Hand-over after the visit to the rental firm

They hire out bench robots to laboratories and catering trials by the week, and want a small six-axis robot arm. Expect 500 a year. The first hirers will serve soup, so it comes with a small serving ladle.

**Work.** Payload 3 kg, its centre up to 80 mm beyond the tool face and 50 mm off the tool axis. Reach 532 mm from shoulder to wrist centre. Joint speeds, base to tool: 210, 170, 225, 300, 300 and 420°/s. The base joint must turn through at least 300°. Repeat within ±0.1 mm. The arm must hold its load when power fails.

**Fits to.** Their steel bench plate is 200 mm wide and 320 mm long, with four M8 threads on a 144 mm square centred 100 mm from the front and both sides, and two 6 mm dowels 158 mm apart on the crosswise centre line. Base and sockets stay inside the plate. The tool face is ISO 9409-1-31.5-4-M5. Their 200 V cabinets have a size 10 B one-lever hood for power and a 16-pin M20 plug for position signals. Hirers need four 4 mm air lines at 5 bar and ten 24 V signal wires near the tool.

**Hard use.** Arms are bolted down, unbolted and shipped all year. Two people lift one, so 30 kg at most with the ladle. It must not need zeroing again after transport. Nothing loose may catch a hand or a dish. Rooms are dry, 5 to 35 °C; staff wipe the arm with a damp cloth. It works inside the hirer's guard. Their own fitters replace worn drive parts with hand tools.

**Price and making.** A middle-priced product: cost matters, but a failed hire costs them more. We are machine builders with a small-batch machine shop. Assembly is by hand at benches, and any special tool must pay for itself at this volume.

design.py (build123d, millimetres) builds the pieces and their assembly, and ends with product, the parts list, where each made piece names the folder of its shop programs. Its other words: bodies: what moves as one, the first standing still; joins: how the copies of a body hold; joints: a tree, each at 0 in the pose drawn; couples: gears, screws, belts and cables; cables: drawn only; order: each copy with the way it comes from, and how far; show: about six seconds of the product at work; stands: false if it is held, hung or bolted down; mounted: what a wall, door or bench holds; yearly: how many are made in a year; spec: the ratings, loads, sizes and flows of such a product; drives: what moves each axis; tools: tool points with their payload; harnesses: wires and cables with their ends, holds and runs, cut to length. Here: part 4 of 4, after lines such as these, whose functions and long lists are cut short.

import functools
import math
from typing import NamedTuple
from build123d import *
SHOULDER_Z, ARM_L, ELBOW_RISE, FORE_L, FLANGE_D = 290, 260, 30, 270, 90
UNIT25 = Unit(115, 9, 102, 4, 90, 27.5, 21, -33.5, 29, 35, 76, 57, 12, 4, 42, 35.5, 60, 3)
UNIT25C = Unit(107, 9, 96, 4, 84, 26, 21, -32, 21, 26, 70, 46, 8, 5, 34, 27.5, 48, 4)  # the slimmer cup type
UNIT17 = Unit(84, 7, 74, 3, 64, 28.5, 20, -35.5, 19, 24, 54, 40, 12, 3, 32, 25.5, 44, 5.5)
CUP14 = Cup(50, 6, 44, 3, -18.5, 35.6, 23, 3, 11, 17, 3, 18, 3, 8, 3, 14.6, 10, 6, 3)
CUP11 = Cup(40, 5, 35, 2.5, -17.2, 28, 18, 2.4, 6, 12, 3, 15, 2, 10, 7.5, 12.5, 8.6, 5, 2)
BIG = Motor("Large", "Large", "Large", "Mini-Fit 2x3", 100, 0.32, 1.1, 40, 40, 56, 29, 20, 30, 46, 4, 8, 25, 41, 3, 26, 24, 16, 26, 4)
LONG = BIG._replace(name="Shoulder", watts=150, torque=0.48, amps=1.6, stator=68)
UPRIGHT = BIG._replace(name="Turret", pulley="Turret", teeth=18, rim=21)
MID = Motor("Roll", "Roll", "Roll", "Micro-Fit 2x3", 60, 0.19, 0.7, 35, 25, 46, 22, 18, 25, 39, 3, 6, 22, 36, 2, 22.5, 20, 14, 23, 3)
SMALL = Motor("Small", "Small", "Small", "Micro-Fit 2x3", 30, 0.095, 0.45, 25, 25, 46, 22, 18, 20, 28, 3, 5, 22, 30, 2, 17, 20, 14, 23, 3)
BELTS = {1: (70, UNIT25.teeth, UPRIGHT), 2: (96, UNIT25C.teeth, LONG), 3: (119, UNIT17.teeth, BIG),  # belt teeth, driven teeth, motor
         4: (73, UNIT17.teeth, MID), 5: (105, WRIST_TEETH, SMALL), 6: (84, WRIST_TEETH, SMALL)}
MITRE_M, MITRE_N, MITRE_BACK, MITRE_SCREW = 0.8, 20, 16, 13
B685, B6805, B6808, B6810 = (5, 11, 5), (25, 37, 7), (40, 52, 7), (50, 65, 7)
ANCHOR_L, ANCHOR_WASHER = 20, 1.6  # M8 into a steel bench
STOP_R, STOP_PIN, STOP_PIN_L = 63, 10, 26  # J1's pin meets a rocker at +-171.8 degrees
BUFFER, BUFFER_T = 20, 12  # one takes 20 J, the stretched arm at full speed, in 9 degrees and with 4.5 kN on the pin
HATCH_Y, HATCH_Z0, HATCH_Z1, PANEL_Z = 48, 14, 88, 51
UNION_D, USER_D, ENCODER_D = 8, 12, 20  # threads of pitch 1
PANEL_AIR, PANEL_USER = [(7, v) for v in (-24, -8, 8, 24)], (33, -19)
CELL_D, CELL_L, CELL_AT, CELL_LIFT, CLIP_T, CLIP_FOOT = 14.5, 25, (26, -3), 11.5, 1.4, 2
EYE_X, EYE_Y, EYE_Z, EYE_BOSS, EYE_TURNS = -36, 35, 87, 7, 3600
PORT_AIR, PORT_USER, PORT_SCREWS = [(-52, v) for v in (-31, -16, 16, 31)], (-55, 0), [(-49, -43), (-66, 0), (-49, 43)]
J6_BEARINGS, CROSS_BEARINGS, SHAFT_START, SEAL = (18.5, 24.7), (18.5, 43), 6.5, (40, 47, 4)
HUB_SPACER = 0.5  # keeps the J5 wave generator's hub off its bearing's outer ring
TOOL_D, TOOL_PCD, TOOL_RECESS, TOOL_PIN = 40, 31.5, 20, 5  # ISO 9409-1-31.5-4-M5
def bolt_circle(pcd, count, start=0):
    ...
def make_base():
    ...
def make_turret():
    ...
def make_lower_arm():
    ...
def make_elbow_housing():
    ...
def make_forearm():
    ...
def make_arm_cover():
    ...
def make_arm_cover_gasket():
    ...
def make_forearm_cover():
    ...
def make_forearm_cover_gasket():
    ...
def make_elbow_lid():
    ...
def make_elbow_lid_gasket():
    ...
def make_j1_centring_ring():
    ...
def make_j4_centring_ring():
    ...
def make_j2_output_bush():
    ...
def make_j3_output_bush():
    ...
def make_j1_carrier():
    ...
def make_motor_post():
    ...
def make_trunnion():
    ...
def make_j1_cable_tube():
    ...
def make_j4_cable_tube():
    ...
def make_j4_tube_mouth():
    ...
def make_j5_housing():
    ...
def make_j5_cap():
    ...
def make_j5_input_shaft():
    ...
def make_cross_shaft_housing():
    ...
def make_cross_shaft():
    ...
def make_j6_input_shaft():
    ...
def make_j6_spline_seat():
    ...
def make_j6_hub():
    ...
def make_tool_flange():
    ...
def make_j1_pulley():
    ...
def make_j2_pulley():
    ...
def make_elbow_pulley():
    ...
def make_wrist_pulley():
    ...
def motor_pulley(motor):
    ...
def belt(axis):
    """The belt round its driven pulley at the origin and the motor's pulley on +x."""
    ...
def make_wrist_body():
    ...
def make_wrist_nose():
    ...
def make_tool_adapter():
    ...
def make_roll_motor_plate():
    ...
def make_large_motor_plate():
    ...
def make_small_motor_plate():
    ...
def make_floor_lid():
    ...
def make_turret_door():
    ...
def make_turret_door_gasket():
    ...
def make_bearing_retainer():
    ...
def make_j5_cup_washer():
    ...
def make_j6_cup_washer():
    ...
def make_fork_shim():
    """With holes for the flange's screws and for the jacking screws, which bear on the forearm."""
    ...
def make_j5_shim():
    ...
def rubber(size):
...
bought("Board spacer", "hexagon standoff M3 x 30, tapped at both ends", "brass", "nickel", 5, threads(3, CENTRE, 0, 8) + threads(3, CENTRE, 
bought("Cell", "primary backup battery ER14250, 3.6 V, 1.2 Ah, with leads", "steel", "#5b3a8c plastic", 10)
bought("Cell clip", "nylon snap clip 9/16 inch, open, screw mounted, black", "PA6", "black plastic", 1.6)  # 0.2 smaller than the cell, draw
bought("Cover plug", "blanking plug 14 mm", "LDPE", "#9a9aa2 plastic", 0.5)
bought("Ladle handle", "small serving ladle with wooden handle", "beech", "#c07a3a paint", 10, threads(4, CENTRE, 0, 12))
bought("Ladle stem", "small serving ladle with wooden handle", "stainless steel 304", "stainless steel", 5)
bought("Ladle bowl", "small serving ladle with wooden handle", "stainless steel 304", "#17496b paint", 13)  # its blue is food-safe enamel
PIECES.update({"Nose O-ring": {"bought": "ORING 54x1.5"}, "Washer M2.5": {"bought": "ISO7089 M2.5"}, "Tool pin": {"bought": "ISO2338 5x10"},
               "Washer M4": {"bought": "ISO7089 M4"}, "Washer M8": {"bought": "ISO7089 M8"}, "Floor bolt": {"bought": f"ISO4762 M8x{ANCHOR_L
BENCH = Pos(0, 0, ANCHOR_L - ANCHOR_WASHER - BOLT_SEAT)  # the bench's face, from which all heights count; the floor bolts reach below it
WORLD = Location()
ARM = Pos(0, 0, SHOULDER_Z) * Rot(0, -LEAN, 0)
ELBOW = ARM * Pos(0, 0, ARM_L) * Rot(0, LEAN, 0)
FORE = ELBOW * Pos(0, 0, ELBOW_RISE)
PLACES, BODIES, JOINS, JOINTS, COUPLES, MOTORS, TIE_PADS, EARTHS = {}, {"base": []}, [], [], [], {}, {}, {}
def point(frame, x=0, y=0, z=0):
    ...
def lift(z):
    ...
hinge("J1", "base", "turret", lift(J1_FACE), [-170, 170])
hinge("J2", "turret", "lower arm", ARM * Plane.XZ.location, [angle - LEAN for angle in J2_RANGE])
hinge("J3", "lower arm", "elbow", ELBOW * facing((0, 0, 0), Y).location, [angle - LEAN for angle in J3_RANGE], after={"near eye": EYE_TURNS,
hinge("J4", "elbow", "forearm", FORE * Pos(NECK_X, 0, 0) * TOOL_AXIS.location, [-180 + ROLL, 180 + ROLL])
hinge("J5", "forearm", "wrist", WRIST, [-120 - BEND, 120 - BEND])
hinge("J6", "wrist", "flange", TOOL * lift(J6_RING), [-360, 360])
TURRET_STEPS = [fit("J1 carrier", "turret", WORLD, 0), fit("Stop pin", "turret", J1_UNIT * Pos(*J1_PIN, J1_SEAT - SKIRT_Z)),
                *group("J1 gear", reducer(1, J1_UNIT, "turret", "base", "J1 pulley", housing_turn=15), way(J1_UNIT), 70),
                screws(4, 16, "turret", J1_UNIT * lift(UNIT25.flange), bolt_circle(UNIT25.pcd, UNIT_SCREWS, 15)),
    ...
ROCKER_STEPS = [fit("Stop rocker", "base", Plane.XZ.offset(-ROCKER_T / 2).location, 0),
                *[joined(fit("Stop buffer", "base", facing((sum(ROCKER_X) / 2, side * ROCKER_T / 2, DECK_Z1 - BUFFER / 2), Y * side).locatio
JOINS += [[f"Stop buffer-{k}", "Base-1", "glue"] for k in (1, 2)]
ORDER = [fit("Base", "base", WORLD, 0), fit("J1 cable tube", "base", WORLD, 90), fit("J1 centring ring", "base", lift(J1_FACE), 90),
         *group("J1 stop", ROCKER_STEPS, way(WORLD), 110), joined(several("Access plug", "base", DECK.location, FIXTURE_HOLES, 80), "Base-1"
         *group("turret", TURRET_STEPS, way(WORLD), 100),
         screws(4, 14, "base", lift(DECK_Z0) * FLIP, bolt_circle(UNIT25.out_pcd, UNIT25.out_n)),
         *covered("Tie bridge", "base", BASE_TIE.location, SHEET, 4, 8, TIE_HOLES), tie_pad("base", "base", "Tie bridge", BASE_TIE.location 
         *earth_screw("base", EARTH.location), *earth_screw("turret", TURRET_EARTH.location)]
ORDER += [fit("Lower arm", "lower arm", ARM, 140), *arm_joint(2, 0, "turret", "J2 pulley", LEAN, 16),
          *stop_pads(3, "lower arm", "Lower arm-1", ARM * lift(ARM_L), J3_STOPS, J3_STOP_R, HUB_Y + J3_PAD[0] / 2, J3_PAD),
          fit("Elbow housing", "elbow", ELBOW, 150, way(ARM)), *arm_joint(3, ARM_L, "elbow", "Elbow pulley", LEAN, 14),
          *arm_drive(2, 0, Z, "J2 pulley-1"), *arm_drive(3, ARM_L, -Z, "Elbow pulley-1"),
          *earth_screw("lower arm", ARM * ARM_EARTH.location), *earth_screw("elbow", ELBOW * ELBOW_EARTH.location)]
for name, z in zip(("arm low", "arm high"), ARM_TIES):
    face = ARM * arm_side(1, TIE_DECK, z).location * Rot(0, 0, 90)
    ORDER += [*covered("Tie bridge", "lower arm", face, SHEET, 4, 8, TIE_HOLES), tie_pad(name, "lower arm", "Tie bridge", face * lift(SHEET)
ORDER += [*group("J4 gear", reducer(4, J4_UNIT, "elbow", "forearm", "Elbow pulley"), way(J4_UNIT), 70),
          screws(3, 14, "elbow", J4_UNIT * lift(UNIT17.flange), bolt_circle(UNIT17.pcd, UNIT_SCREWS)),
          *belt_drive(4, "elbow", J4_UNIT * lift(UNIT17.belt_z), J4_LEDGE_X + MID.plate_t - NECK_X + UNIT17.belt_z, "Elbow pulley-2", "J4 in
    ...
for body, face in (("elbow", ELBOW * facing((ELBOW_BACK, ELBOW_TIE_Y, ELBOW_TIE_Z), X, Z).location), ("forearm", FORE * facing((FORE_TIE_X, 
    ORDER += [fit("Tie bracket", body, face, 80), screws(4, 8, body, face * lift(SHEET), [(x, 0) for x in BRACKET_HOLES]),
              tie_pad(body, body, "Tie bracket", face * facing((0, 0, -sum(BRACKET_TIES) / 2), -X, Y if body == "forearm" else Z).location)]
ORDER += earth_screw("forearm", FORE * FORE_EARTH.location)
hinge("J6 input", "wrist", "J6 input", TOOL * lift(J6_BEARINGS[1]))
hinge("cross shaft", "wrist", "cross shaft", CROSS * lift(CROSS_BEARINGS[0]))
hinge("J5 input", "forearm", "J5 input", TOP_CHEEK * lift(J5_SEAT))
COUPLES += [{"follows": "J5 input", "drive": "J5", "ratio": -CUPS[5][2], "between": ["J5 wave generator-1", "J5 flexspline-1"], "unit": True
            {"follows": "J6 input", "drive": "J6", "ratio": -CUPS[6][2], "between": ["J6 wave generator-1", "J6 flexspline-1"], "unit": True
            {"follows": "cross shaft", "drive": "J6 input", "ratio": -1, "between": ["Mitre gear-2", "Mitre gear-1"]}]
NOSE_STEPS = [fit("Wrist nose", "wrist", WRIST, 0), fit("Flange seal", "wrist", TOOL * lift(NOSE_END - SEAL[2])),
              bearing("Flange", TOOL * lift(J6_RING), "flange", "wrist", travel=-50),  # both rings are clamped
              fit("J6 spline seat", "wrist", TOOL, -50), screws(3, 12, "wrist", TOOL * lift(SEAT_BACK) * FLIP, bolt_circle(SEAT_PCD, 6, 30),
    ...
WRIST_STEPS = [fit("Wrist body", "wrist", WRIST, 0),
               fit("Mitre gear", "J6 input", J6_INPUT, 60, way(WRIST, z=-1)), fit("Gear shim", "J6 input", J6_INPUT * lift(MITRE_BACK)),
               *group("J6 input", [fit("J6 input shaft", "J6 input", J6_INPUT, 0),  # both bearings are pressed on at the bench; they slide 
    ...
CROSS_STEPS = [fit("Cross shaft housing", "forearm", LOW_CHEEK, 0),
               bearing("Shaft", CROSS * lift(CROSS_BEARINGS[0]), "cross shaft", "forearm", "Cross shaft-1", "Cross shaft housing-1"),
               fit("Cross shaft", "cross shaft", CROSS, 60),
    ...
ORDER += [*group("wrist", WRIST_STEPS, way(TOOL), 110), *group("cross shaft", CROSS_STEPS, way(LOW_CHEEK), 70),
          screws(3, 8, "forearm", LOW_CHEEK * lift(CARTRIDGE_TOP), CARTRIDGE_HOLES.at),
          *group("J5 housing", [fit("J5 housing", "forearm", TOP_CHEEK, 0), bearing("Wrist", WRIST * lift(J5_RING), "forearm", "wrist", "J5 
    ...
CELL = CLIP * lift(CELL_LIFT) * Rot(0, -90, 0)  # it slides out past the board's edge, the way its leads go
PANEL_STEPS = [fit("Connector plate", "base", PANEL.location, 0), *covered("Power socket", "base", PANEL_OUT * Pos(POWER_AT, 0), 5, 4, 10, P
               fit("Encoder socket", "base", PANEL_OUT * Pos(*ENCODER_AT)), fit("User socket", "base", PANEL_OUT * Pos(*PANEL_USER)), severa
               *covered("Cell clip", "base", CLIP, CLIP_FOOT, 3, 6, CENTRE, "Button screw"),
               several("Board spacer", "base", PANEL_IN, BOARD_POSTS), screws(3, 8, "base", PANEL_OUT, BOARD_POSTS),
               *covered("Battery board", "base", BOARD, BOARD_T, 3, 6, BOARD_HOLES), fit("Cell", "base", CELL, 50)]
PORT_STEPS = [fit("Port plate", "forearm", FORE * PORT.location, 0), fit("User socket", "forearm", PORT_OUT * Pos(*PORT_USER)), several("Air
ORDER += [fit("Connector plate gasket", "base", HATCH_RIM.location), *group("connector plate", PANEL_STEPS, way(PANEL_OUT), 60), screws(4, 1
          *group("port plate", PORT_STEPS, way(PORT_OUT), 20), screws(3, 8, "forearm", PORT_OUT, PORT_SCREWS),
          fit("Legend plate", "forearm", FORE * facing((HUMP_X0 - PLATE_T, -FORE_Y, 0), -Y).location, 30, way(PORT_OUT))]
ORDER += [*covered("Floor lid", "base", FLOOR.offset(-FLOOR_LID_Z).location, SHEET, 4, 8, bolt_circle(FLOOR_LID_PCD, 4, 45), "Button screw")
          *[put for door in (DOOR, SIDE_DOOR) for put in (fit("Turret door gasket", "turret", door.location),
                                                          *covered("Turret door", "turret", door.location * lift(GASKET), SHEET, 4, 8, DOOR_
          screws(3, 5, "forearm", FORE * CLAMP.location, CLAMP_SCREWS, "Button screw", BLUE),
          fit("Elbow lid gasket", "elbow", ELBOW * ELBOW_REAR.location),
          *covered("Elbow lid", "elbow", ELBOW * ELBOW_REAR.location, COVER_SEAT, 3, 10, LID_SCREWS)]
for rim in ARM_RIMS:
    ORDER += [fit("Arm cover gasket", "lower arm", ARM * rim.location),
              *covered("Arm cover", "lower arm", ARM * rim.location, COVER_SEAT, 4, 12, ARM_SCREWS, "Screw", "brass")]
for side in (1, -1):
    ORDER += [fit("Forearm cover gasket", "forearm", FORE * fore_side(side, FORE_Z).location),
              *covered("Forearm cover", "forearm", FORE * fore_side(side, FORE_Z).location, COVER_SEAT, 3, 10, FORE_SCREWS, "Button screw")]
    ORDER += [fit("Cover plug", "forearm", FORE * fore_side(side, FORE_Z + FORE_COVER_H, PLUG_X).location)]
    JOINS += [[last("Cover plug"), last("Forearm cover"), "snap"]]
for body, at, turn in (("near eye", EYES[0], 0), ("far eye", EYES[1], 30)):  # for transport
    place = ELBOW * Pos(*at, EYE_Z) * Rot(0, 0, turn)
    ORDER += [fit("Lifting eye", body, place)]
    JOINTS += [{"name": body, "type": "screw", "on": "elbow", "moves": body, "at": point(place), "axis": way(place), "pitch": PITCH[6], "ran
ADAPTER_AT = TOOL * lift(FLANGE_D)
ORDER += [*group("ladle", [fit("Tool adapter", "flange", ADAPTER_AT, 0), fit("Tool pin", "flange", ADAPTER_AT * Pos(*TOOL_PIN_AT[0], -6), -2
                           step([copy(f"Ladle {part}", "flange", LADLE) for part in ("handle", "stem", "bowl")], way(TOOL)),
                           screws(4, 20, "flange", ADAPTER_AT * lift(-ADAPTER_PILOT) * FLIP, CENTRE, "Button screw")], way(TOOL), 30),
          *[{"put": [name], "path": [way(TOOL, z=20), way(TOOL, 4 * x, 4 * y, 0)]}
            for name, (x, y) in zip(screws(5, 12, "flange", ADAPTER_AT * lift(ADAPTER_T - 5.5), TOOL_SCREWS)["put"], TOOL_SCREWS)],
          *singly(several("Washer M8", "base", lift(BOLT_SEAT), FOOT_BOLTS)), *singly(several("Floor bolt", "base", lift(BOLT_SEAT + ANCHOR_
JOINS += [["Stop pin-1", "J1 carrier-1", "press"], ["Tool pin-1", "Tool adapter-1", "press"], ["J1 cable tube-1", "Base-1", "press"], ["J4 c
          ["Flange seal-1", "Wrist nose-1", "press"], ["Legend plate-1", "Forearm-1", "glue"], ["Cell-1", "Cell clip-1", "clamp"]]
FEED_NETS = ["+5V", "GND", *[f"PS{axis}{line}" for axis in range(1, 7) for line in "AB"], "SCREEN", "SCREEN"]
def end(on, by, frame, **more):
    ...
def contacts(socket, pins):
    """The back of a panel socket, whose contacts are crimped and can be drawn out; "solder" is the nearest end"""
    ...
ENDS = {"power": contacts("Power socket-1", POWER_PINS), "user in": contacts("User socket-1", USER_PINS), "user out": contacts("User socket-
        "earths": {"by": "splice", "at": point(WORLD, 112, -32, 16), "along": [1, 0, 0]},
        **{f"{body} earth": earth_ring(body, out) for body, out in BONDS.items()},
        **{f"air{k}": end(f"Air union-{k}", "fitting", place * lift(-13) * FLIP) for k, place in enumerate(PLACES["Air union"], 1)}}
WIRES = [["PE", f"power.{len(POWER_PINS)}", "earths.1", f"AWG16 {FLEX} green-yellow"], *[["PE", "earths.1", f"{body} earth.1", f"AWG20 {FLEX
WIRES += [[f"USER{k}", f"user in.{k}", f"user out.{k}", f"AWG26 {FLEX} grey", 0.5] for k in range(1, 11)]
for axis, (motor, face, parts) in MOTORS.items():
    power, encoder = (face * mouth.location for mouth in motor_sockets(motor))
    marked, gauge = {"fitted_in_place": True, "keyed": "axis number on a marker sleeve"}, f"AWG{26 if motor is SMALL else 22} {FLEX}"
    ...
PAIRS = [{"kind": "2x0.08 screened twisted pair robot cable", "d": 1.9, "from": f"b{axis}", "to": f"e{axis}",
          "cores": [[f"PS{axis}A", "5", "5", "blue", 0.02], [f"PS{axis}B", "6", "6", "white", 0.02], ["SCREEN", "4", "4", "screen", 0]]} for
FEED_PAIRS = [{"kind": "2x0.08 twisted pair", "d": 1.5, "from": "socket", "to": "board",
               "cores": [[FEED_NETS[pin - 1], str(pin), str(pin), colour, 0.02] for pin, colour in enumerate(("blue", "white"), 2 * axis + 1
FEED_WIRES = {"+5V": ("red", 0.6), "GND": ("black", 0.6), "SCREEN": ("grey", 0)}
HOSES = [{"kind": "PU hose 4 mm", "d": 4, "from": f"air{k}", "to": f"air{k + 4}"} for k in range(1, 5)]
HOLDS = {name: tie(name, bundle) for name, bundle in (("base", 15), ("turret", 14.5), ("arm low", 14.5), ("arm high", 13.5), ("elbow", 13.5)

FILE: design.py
RUNS = [["power", 160, point(WORLD, 118, -36, 66), point(WORLD, 92, -26, 48), "base"], ["user in", 160, point(WORLD, 137, 24, 33), point(WORLD, 135, -2, 33), point(WORLD, 100, -20, 30), "base"],  # long enough to hold the connector plate off
        *[[f"air{k}", 142 + 3 * k, point(WORLD, 118, -6, z + 14), point(WORLD, 92, -14, 0.5 * z + 24), "base"] for k, z in enumerate((PANEL_Z + v for _, v in PANEL_AIR), 1)],
        *[[f"b{axis}", 135, point(WORLD, 96, 28, 66), point(WORLD, 84, 22, 40), "base"] for axis in MOTORS],
        ["base", 85, point(WORLD, 18, -12, 30), point(WORLD, 34, -38, 38), "base earth"], ["base", 80, point(WORLD, 84, -22, 24), "earths"],
        ["turret", 140, point(WORLD, 18, -12, 240), point(WORLD, 50, -26, 222), point(WORLD, 74, -14, 204), "turret earth"], ["arm low", 62, point(ARM, -10, 76, 106), "lower arm earth"],
        ["elbow", 92, point(ELBOW, 46, -10, -4), point(ELBOW, 60, 6, 12), "elbow earth"], ["forearm", 82, point(FORE, -129, -10, -18), point(FORE, -121, -12, -38), "forearm earth"],
        ["base", 342, point(WORLD, 8, 0, 38), point(WORLD, 0, 0, 65), point(WORLD, 0, 0, 120), point(WORLD, 22, -32, 152), point(WORLD, -12, -34, 164), point(WORLD, -42, -14, 176), "turret"],
        ["turret", 150, point(WORLD, 14, 16, 240), point(WORLD, 46, 28, 206), point(WORLD, 80, 20, 180), "m1"], ["turret", 130, point(WORLD, 14, 14, 244), point(WORLD, 46, 26, 222), point(WORLD, 74, 15, 201), "e1"],
        {"via": ["turret", 215, point(WORLD, 0, 8, 270), point(WORLD, 0, 44, SHOULDER_Z), point(ARM, 0, 76, 35), "arm low"], "cover": "braid"},
        *[["arm low", length, point(ARM, x, 64, 112), name] for name, x, length in (("m2", -8, 75), ("e2", 12, 95), ("m3", -6, 75), ("e3", 10, 80))],
        ["arm low", 63, "arm high"],
        {"via": ["arm high", 232, point(ARM, 0, 80, 235), point(ELBOW, -4, 48, 0), point(ELBOW, -8, 8, 0), "elbow"], "cover": "braid"},
        ["elbow", 85, point(ELBOW, 52, -16, -6), point(ELBOW, 67, -29, -16), "m4"], ["elbow", 110, point(ELBOW, 56, -4, -6), point(ELBOW, 68, 24, -14), "e4"],
        ["elbow", 345, point(ELBOW, 58, -18, -9), point(ELBOW, 82, 4, 6), point(ELBOW, 66, 16, 40), point(ELBOW, 30, 0, 52), point(FORE, -12), point(FORE, -90), "forearm"],
        *[["forearm", 85, point(FORE, -128, side * 20, -12), point(FORE, -139, side * 30, -35), name] for name, side in (("m5", 1), ("e5", -1))],
        *[["forearm", 115, point(FORE, -129, side * 20, 6), point(FORE, -166, side * 30, 34), name] for name, side in (("m6", 1), ("e6", -1))],
        *[["forearm", length, point(FORE, -131, -24, 0.4 * z), point(FORE, -140, -45, 0.85 * z), name]
          for name, length, (_, z) in zip(("air5", "air6", "air7", "air8", "user out"), (125, 120, 127, 132, 105), PORT_AIR + [PORT_USER])]]
HARNESSES = [{"name": "Arm", "after": "@J6 motor", "ends": ENDS, "holds": HOLDS, "runs": RUNS, "wires": WIRES, "cables": PAIRS + HOSES},
             {"name": "Encoder feed", "after": "Battery board-1",
              "ends": {"socket": contacts("Encoder socket-1", bolt_circle(ENCODER_D - 5.5, len(FEED_NETS))), "board": {"board": "Battery board-1", "ref": "J1"}},
              "runs": [["socket", 85, point(WORLD, 134, 46, 67), point(WORLD, 122, 50.5, 64), point(WORLD, 103, 44, 61), "board"]],
              "wires": [[net, f"socket.{k}", f"board.{k}", f"AWG26 PTFE {FEED_WIRES[net][0]}", FEED_WIRES[net][1]] for k, net in enumerate(FEED_NETS, 1) if net in FEED_WIRES], "cables": FEED_PAIRS},
             {"name": "Cell", "after": "Cell-1",
              "ends": {"cell": end("Cell-1", "lead", CELL * lift(CELL_L / 2), pitch=2), "board": {"board": "Battery board-1", "ref": "J8", "keyed": "either cell socket serves"}},
              "runs": [{"via": ["cell", 75, point(WORLD, 137, 47, 44), point(WORLD, 123, 50.5, 36), point(WORLD, 109, 40, 29), "board"], "cover": "twisted"}],
              "wires": [["CELL", "cell.1", "board.1", "AWG26 red", 0.01], ["GND", "cell.2", "board.2", "AWG26 black", 0.01]]}]


def placed(piece, shape):
    return [BENCH * place * shape for place in PLACES[piece]]


if __name__ == "__main__":
    assembly = Compound(children=[
        *placed("Base", make_base()),  # Base
        *placed("Turret", make_turret()),  # Turret
        *placed("Lower arm", make_lower_arm()),  # Lower arm
        *placed("Elbow housing", make_elbow_housing()),  # Elbow housing
        *placed("Forearm", make_forearm()),  # Forearm
        *placed("Wrist body", make_wrist_body()),  # Wrist body
        *placed("Wrist nose", make_wrist_nose()),  # Wrist nose
        *placed("Arm cover", make_arm_cover()),  # Arm cover
        *placed("Forearm cover", make_forearm_cover()),  # Forearm cover
        *placed("Legend plate", make_legend_plate()),  # Legend plate
        *placed("Elbow lid", make_elbow_lid()),  # Elbow lid
        *placed("J1 carrier", make_j1_carrier()),  # J1 carrier
        *placed("Motor post", make_motor_post()),  # Motor post
        *placed("J5 cap", make_j5_cap()),  # J5 cap
        *placed("Cross shaft housing", make_cross_shaft_housing()),  # Cross shaft housing
        *placed("J6 spline seat", make_j6_spline_seat()),  # J6 spline seat
        *placed("Tool adapter", make_tool_adapter()),  # Tool adapter
        *placed("J1 pulley", make_j1_pulley()),  # J1 pulley
        *placed("J2 pulley", make_j2_pulley()),  # J2 pulley
        *placed("Elbow pulley", make_elbow_pulley()),  # Elbow pulley
        *placed("Wrist pulley", make_wrist_pulley()),  # Wrist pulley
        *placed("J1 centring ring", make_j1_centring_ring()),  # J1 centring ring
        *placed("J2 output bush", make_j2_output_bush()),  # J2 output bush
        *placed("J3 output bush", make_j3_output_bush()),  # J3 output bush
        *placed("J4 centring ring", make_j4_centring_ring()),  # J4 centring ring
        *placed("Trunnion", make_trunnion()),  # Trunnion
        *placed("J5 housing", make_j5_housing()),  # J5 housing
        *placed("J6 hub", make_j6_hub()),  # J6 hub
        *placed("Tool flange", make_tool_flange()),  # Tool flange
        *placed("J5 input shaft", make_j5_input_shaft()),  # J5 input shaft
        *placed("Cross shaft", make_cross_shaft()),  # Cross shaft
        *placed("J6 input shaft", make_j6_input_shaft()),  # J6 input shaft
        *placed("J1 cable tube", make_j1_cable_tube()),  # J1 cable tube
        *placed("J4 cable tube", make_j4_cable_tube()),  # J4 cable tube
        *placed("J4 tube mouth", make_j4_tube_mouth()),  # J4 tube mouth
        *placed("Stop rocker", make_stop_rocker()),  # Stop rocker
        *placed("Large motor plate", make_large_motor_plate()),  # Large motor plate
        *placed("Roll motor plate", make_roll_motor_plate()),  # Roll motor plate
        *placed("Small motor plate", make_small_motor_plate()),  # Small motor plate
        *placed("Floor lid", make_floor_lid()),  # Floor lid
        *placed("Tie bridge", make_tie_bridge()),  # Tie bridge
        *placed("Tie bracket", make_tie_bracket()),  # Tie bracket
        *placed("Tie mast", make_tie_mast()),  # Tie mast
        *placed("Bearing retainer", make_bearing_retainer()),  # Bearing retainer
        *placed("J5 cup washer", make_j5_cup_washer()),  # J5 cup washer
        *placed("J6 cup washer", make_j6_cup_washer()),  # J6 cup washer
        *placed("Turret door", make_turret_door()),  # Turret door
        *placed("Connector plate", make_connector_plate()),  # Connector plate
        *placed("Rubber pad", make_rubber_pad()),  # Rubber pad
        *placed("J2 stop pad", make_j2_stop_pad()),  # J2 stop pad
        *placed("J3 stop pad", make_j3_stop_pad()),  # J3 stop pad
        *placed("Arm cover gasket", make_arm_cover_gasket()),  # Arm cover gasket
        *placed("Forearm cover gasket", make_forearm_cover_gasket()),  # Forearm cover gasket
        *placed("Elbow lid gasket", make_elbow_lid_gasket()),  # Elbow lid gasket
        *placed("Turret door gasket", make_turret_door_gasket()),  # Turret door gasket
        *placed("Connector plate gasket", make_connector_plate_gasket()),  # Connector plate gasket
        *placed("Port plate", make_port_plate()),  # Port plate
        *placed("Battery board", make_battery_board()),  # Battery board
        *placed("J1 reducer housing", unit_housing(UNIT25)),  # J1 reducer housing
        *placed("J1 reducer output", unit_output(UNIT25)),  # J1 reducer output
        *placed("J1 reducer input", unit_input(UNIT25)),  # J1 reducer input
        *placed("J2 reducer housing", unit_housing(UNIT25C)),  # J2 reducer housing
        *placed("J2 reducer output", unit_output(UNIT25C)),  # J2 reducer output
        *placed("J2 reducer input", unit_input(UNIT25C)),  # J2 reducer input
        *placed("J3 reducer housing", unit_housing(UNIT17)),  # J3 reducer housing
        *placed("J3 reducer output", unit_output(UNIT17)),  # J3 reducer output
        *placed("J3 reducer input", unit_input(UNIT17)),  # J3 reducer input
        *placed("J4 reducer housing", unit_housing(UNIT17)),  # J4 reducer housing
        *placed("J4 reducer output", unit_output(UNIT17)),  # J4 reducer output
        *placed("J4 reducer input", unit_input(UNIT17)),  # J4 reducer input
        *placed("J5 circular spline", circular_spline(CUP14)),  # J5 circular spline
        *placed("J5 flexspline", flexspline(CUP14)),  # J5 flexspline
        *placed("J5 wave generator", wave_generator(CUP14)),  # J5 wave generator
        *placed("J6 circular spline", circular_spline(CUP11)),  # J6 circular spline
        *placed("J6 flexspline", flexspline(CUP11)),  # J6 flexspline
        *placed("J6 wave generator", wave_generator(CUP11)),  # J6 wave generator
        *placed("Large motor stator", motor_stator(BIG)),  # Large motor stator
        *placed("Large motor rotor", motor_rotor(BIG)),  # Large motor rotor
        *placed("Large motor brake", motor_brake(BIG)),  # Large motor brake
        *placed("Large motor encoder", motor_encoder(BIG)),  # Large motor encoder
        *placed("Shoulder motor stator", motor_stator(LONG)),  # Shoulder motor stator
        *placed("Shoulder motor rotor", motor_rotor(LONG)),  # Shoulder motor rotor
        *placed("Shoulder motor brake", motor_brake(LONG)),  # Shoulder motor brake
        *placed("Shoulder motor encoder", motor_encoder(LONG)),  # Shoulder motor encoder
        *placed("Turret motor stator", motor_stator(UPRIGHT)),  # Turret motor stator
        *placed("Turret motor rotor", motor_rotor(UPRIGHT)),  # Turret motor rotor
        *placed("Turret motor brake", motor_brake(UPRIGHT)),  # Turret motor brake
        *placed("Turret motor encoder", motor_encoder(UPRIGHT)),  # Turret motor encoder
        *placed("Roll motor stator", motor_stator(MID)),  # Roll motor stator
        *placed("Roll motor rotor", motor_rotor(MID)),  # Roll motor rotor
        *placed("Roll motor brake", motor_brake(MID)),  # Roll motor brake
        *placed("Roll motor encoder", motor_encoder(MID)),  # Roll motor encoder
        *placed("Small motor stator", motor_stator(SMALL)),  # Small motor stator
        *placed("Small motor rotor", motor_rotor(SMALL)),  # Small motor rotor
        *placed("Small motor brake", motor_brake(SMALL)),  # Small motor brake
        *placed("Small motor encoder", motor_encoder(SMALL)),  # Small motor encoder
        *placed("Large motor pulley", motor_pulley(BIG)),  # Large motor pulley
        *placed("Turret motor pulley", motor_pulley(UPRIGHT)),  # Turret motor pulley
        *placed("Roll motor pulley", motor_pulley(MID)),  # Roll motor pulley
        *placed("Small motor pulley", motor_pulley(SMALL)),  # Small motor pulley
        *placed("J1 belt", belt(1)),  # J1 belt
        *placed("J2 belt", belt(2)),  # J2 belt
        *placed("J3 belt", belt(3)),  # J3 belt
        *placed("J4 belt", belt(4)),  # J4 belt
        *placed("J5 belt", belt(5)),  # J5 belt
        *placed("J6 belt", belt(6)),  # J6 belt
        *placed("Shaft bearing inner ring", inner_ring(B685)),  # Shaft bearing inner ring
        *placed("Fork bearing inner ring", inner_ring(B6805)),  # Fork bearing inner ring
        *placed("Trunnion bearing inner ring", inner_ring(B6810)),  # Trunnion bearing inner ring
        *placed("Wrist bearing inner ring", inner_ring(B6808)),  # Wrist bearing inner ring
        *placed("Flange bearing inner ring", make_crossed_roller_bearing_inner_ring()),  # Flange bearing inner ring
        *placed("Shaft bearing outer ring", outer_ring(B685)),  # Shaft bearing outer ring
        *placed("Fork bearing outer ring", outer_ring(B6805)),  # Fork bearing outer ring
        *placed("Trunnion bearing outer ring", outer_ring(B6810)),  # Trunnion bearing outer ring
        *placed("Wrist bearing outer ring", outer_ring(B6808)),  # Wrist bearing outer ring
        *placed("Flange bearing outer ring", make_crossed_roller_bearing_outer_ring()),  # Flange bearing outer ring
        *placed("Mitre gear", make_mitre_gear()),  # Mitre gear
        *placed("Gear shim", ring(5.1, 6.8, J6_BEARINGS[0] - MITRE_BACK)),  # Gear shim
        *placed("J5 spacer", ring(5.1, 8, HUB_SPACER)),  # J5 spacer
        *placed("J5 shim", make_j5_shim()),  # J5 shim
        *placed("Fork shim", make_fork_shim()),  # Fork shim
        *placed("Flange seal", make_flange_seal()),  # Flange seal
        *placed("Stop pin", dowel(STOP_PIN, STOP_PIN_L)),  # Stop pin
        *placed("Stop buffer", rubber((BUFFER, BUFFER, BUFFER_T))),  # Stop buffer
        *placed("J1 seal", make_j1_seal()),  # J1 seal
        *placed("J5 dowel", diamond_pin(CUP14)),  # J5 dowel
        *placed("J6 dowel", diamond_pin(CUP11)),  # J6 dowel
        *placed("Access plug", make_access_plug()),  # Access plug
        *placed("Lifting eye", make_lifting_eye()),  # Lifting eye
        *placed("Air union", make_air_union()),  # Air union
        *placed("User socket", round_socket(USER_D, 10)),  # User socket
        *placed("Encoder socket", round_socket(ENCODER_D, len(FEED_NETS))),  # Encoder socket
        *placed("Power socket", make_power_socket()),  # Power socket
        *placed("Board spacer", make_board_spacer()),  # Board spacer
        *placed("Cell", make_cell()),  # Cell
        *placed("Cell clip", make_cell_clip()),  # Cell clip
        *placed("Cover plug", make_cover_plug()),  # Cover plug
        *placed("Ladle handle", make_ladle_handle()),  # Ladle handle
        *placed("Ladle stem", make_ladle_stem()),  # Ladle stem
        *placed("Ladle bowl", make_ladle_bowl()),  # Ladle bowl
        *placed("Nose O-ring", make_nose_o_ring()),  # Nose O-ring
        *placed("Washer M2.5", ring(2.7, 6, 0.5)),  # Washer M2.5
        *placed("Tool pin", dowel(TOOL_PIN, 10)),  # Tool pin
        *placed("Washer M4", ring(4.3, 9, 0.8)),  # Washer M4
        *placed("Spring washer M4", make_spring_washer()),  # Spring washer M4
        *placed("Toothed washer M4", make_toothed_washer()),  # Toothed washer M4
        *placed("Washer M8", ring(8.4, 16, ANCHOR_WASHER)),  # Washer M8
        *placed("Floor bolt", cap_screw(8, ANCHOR_L)),  # Floor bolt
        *placed("Screw M3x6", cap_screw(3, 6)),  # Screw M3x6
        *placed("Screw M4x16", cap_screw(4, 16)),  # Screw M4x16
        *placed("Screw M4x10", cap_screw(4, 10)),  # Screw M4x10
        *placed("Set screw M4x4", set_screw(4, 4)),  # Set screw M4x4
        *placed("Screw M4x45", cap_screw(4, 45)),  # Screw M4x45
        *placed("Screw M3x10", cap_screw(3, 10)),  # Screw M3x10
        *placed("Screw M5x25", cap_screw(5, 25)),  # Screw M5x25
        *placed("Screw M4x14", cap_screw(4, 14)),  # Screw M4x14
        *placed("Screw M4x8", cap_screw(4, 8)),  # Screw M4x8
        *placed("Screw M3x14", cap_screw(3, 14)),  # Screw M3x14
        *placed("Screw M3x8", cap_screw(3, 8)),  # Screw M3x8
        *placed("Set screw M3x4", set_screw(3, 4)),  # Set screw M3x4
        *placed("Screw M3x12", cap_screw(3, 12)),  # Screw M3x12
        *placed("Button screw M3x12", button_screw(3, 12)),  # Button screw M3x12
        *placed("Screw M2.5x10", cap_screw(2.5, 10)),  # Screw M2.5x10
        *placed("Button screw M2.5x6", button_screw(2.5, 6)),  # Button screw M2.5x6
        *placed("Screw M2.5x5", cap_screw(2.5, 5)),  # Screw M2.5x5
        *placed("Set screw M2x3", set_screw(2, 3)),  # Set screw M2x3
        *placed("Button screw M4x12", button_screw(4, 12)),  # Button screw M4x12
        *placed("Button screw M4x5", button_screw(4, 5)),  # Button screw M4x5
        *placed("Screw M3x16", cap_screw(3, 16)),  # Screw M3x16
        *placed("Button screw M4x8", button_screw(4, 8)),  # Button screw M4x8
        *placed("Button screw M4x10", button_screw(4, 10)),  # Button screw M4x10
        *placed("Screw M4x12", cap_screw(4, 12)),  # Screw M4x12
        *placed("Button screw M4x20", button_screw(4, 20)),  # Button screw M4x20
        *placed("Screw M5x12", cap_screw(5, 12)),  # Screw M5x12
        *placed("Screw M5x16", cap_screw(5, 16)),  # Screw M5x16
        *placed("Button screw M3x5", button_screw(3, 5)),  # Button screw M3x5
        *placed("Button screw M3x6", button_screw(3, 6)),  # Button screw M3x6
        *placed("Button screw M3x10", button_screw(3, 10)),  # Button screw M3x10
    ])

# Each drive gives the lesser of its reducer's rating and of motor x belt x reducer at 60 to 70 per cent efficiency; on J1 and J4 the seals' drag counts, 0.56 and 0.27 N m at the input.
# The motors hold their rated torque to 3000 rpm, about half of each top speed, and run faster for the seconds of a move.
DRIVES = {1: (25, 75, 210), 2: (62, 157, 170), 3: (27, 56, 225), 4: (7.3, 22, 300), 5: (6.4, 19, 300), 6: (3.5, 8.3, 420)}  # rated and peak N m, degrees a second
ANCHORS = [f"Floor bolt-{k}" for k in range(1, 5)]

product = {
    "name": "Six-axis robot arm, 3 kg, with ladle",
    "yearly": 500,
    "pieces": PIECES,
    "bodies": BODIES,
    "joins": JOINS,
    "joints": JOINTS,
    "couples": COUPLES,
    "drives": [{"joint": f"J{axis}", "by": MOTORS[axis][2][:2], "rated": rated, "peak": peak, "speed": speed, "brake": True, **({"with": "J5"} if axis == 6 else {})}
               for axis, (rated, peak, speed) in DRIVES.items()],
    "tools": [{"on": "Tool flange-1", "at": point(ADAPTER_AT), "payload_kg": 3}],
    "harnesses": HARNESSES,
    "cables": [{"d": 1.2, "finish": "blackened steel",  # tether that keeps the two lifting eyes together
                "through": [["near eye", point(ELBOW, EYE_X - 3, 2 - EYE_Y, EYE_Z + 10), [0, 1, 0.4]], ["far eye", point(ELBOW, EYE_X, EYE_Y - 2, EYE_Z + 10), [0, 1, 0.4]]]}],
    "order": ORDER,
    "stands": False,
    "mounted": ["Base-1", *ANCHORS],
    "spec": {"grams": 27100, "volts": 200, "watts": sum(motor.watts for _, _, motor in BELTS.values())},  # the 27 kg arm with adapter and ladle
    "show": [{"move": {"J1": -30, "J2": 32, "J3": -8, "J4": -25, "J5": -50, "J6": 25}, "seconds": 1.5},
             {"move": {"J1": -20, "J2": 40, "J3": 2, "J4": 55, "J5": -48, "J6": -50}, "seconds": 1.2},
             {"move": {"J1": 0, "J2": -15, "J3": -15, "J4": 0, "J5": -88, "J6": 0}, "seconds": 1.2},
             {"move": {"J1": 70, "J2": 5, "J3": 5, "J4": 0, "J5": -140, "J6": 0}, "seconds": 1.4},
             {"move": {"J6": 75}, "seconds": 0.7},
             {"move": {f"J{axis}": 0 for axis in DRIVES}, "seconds": 1.5}],
}
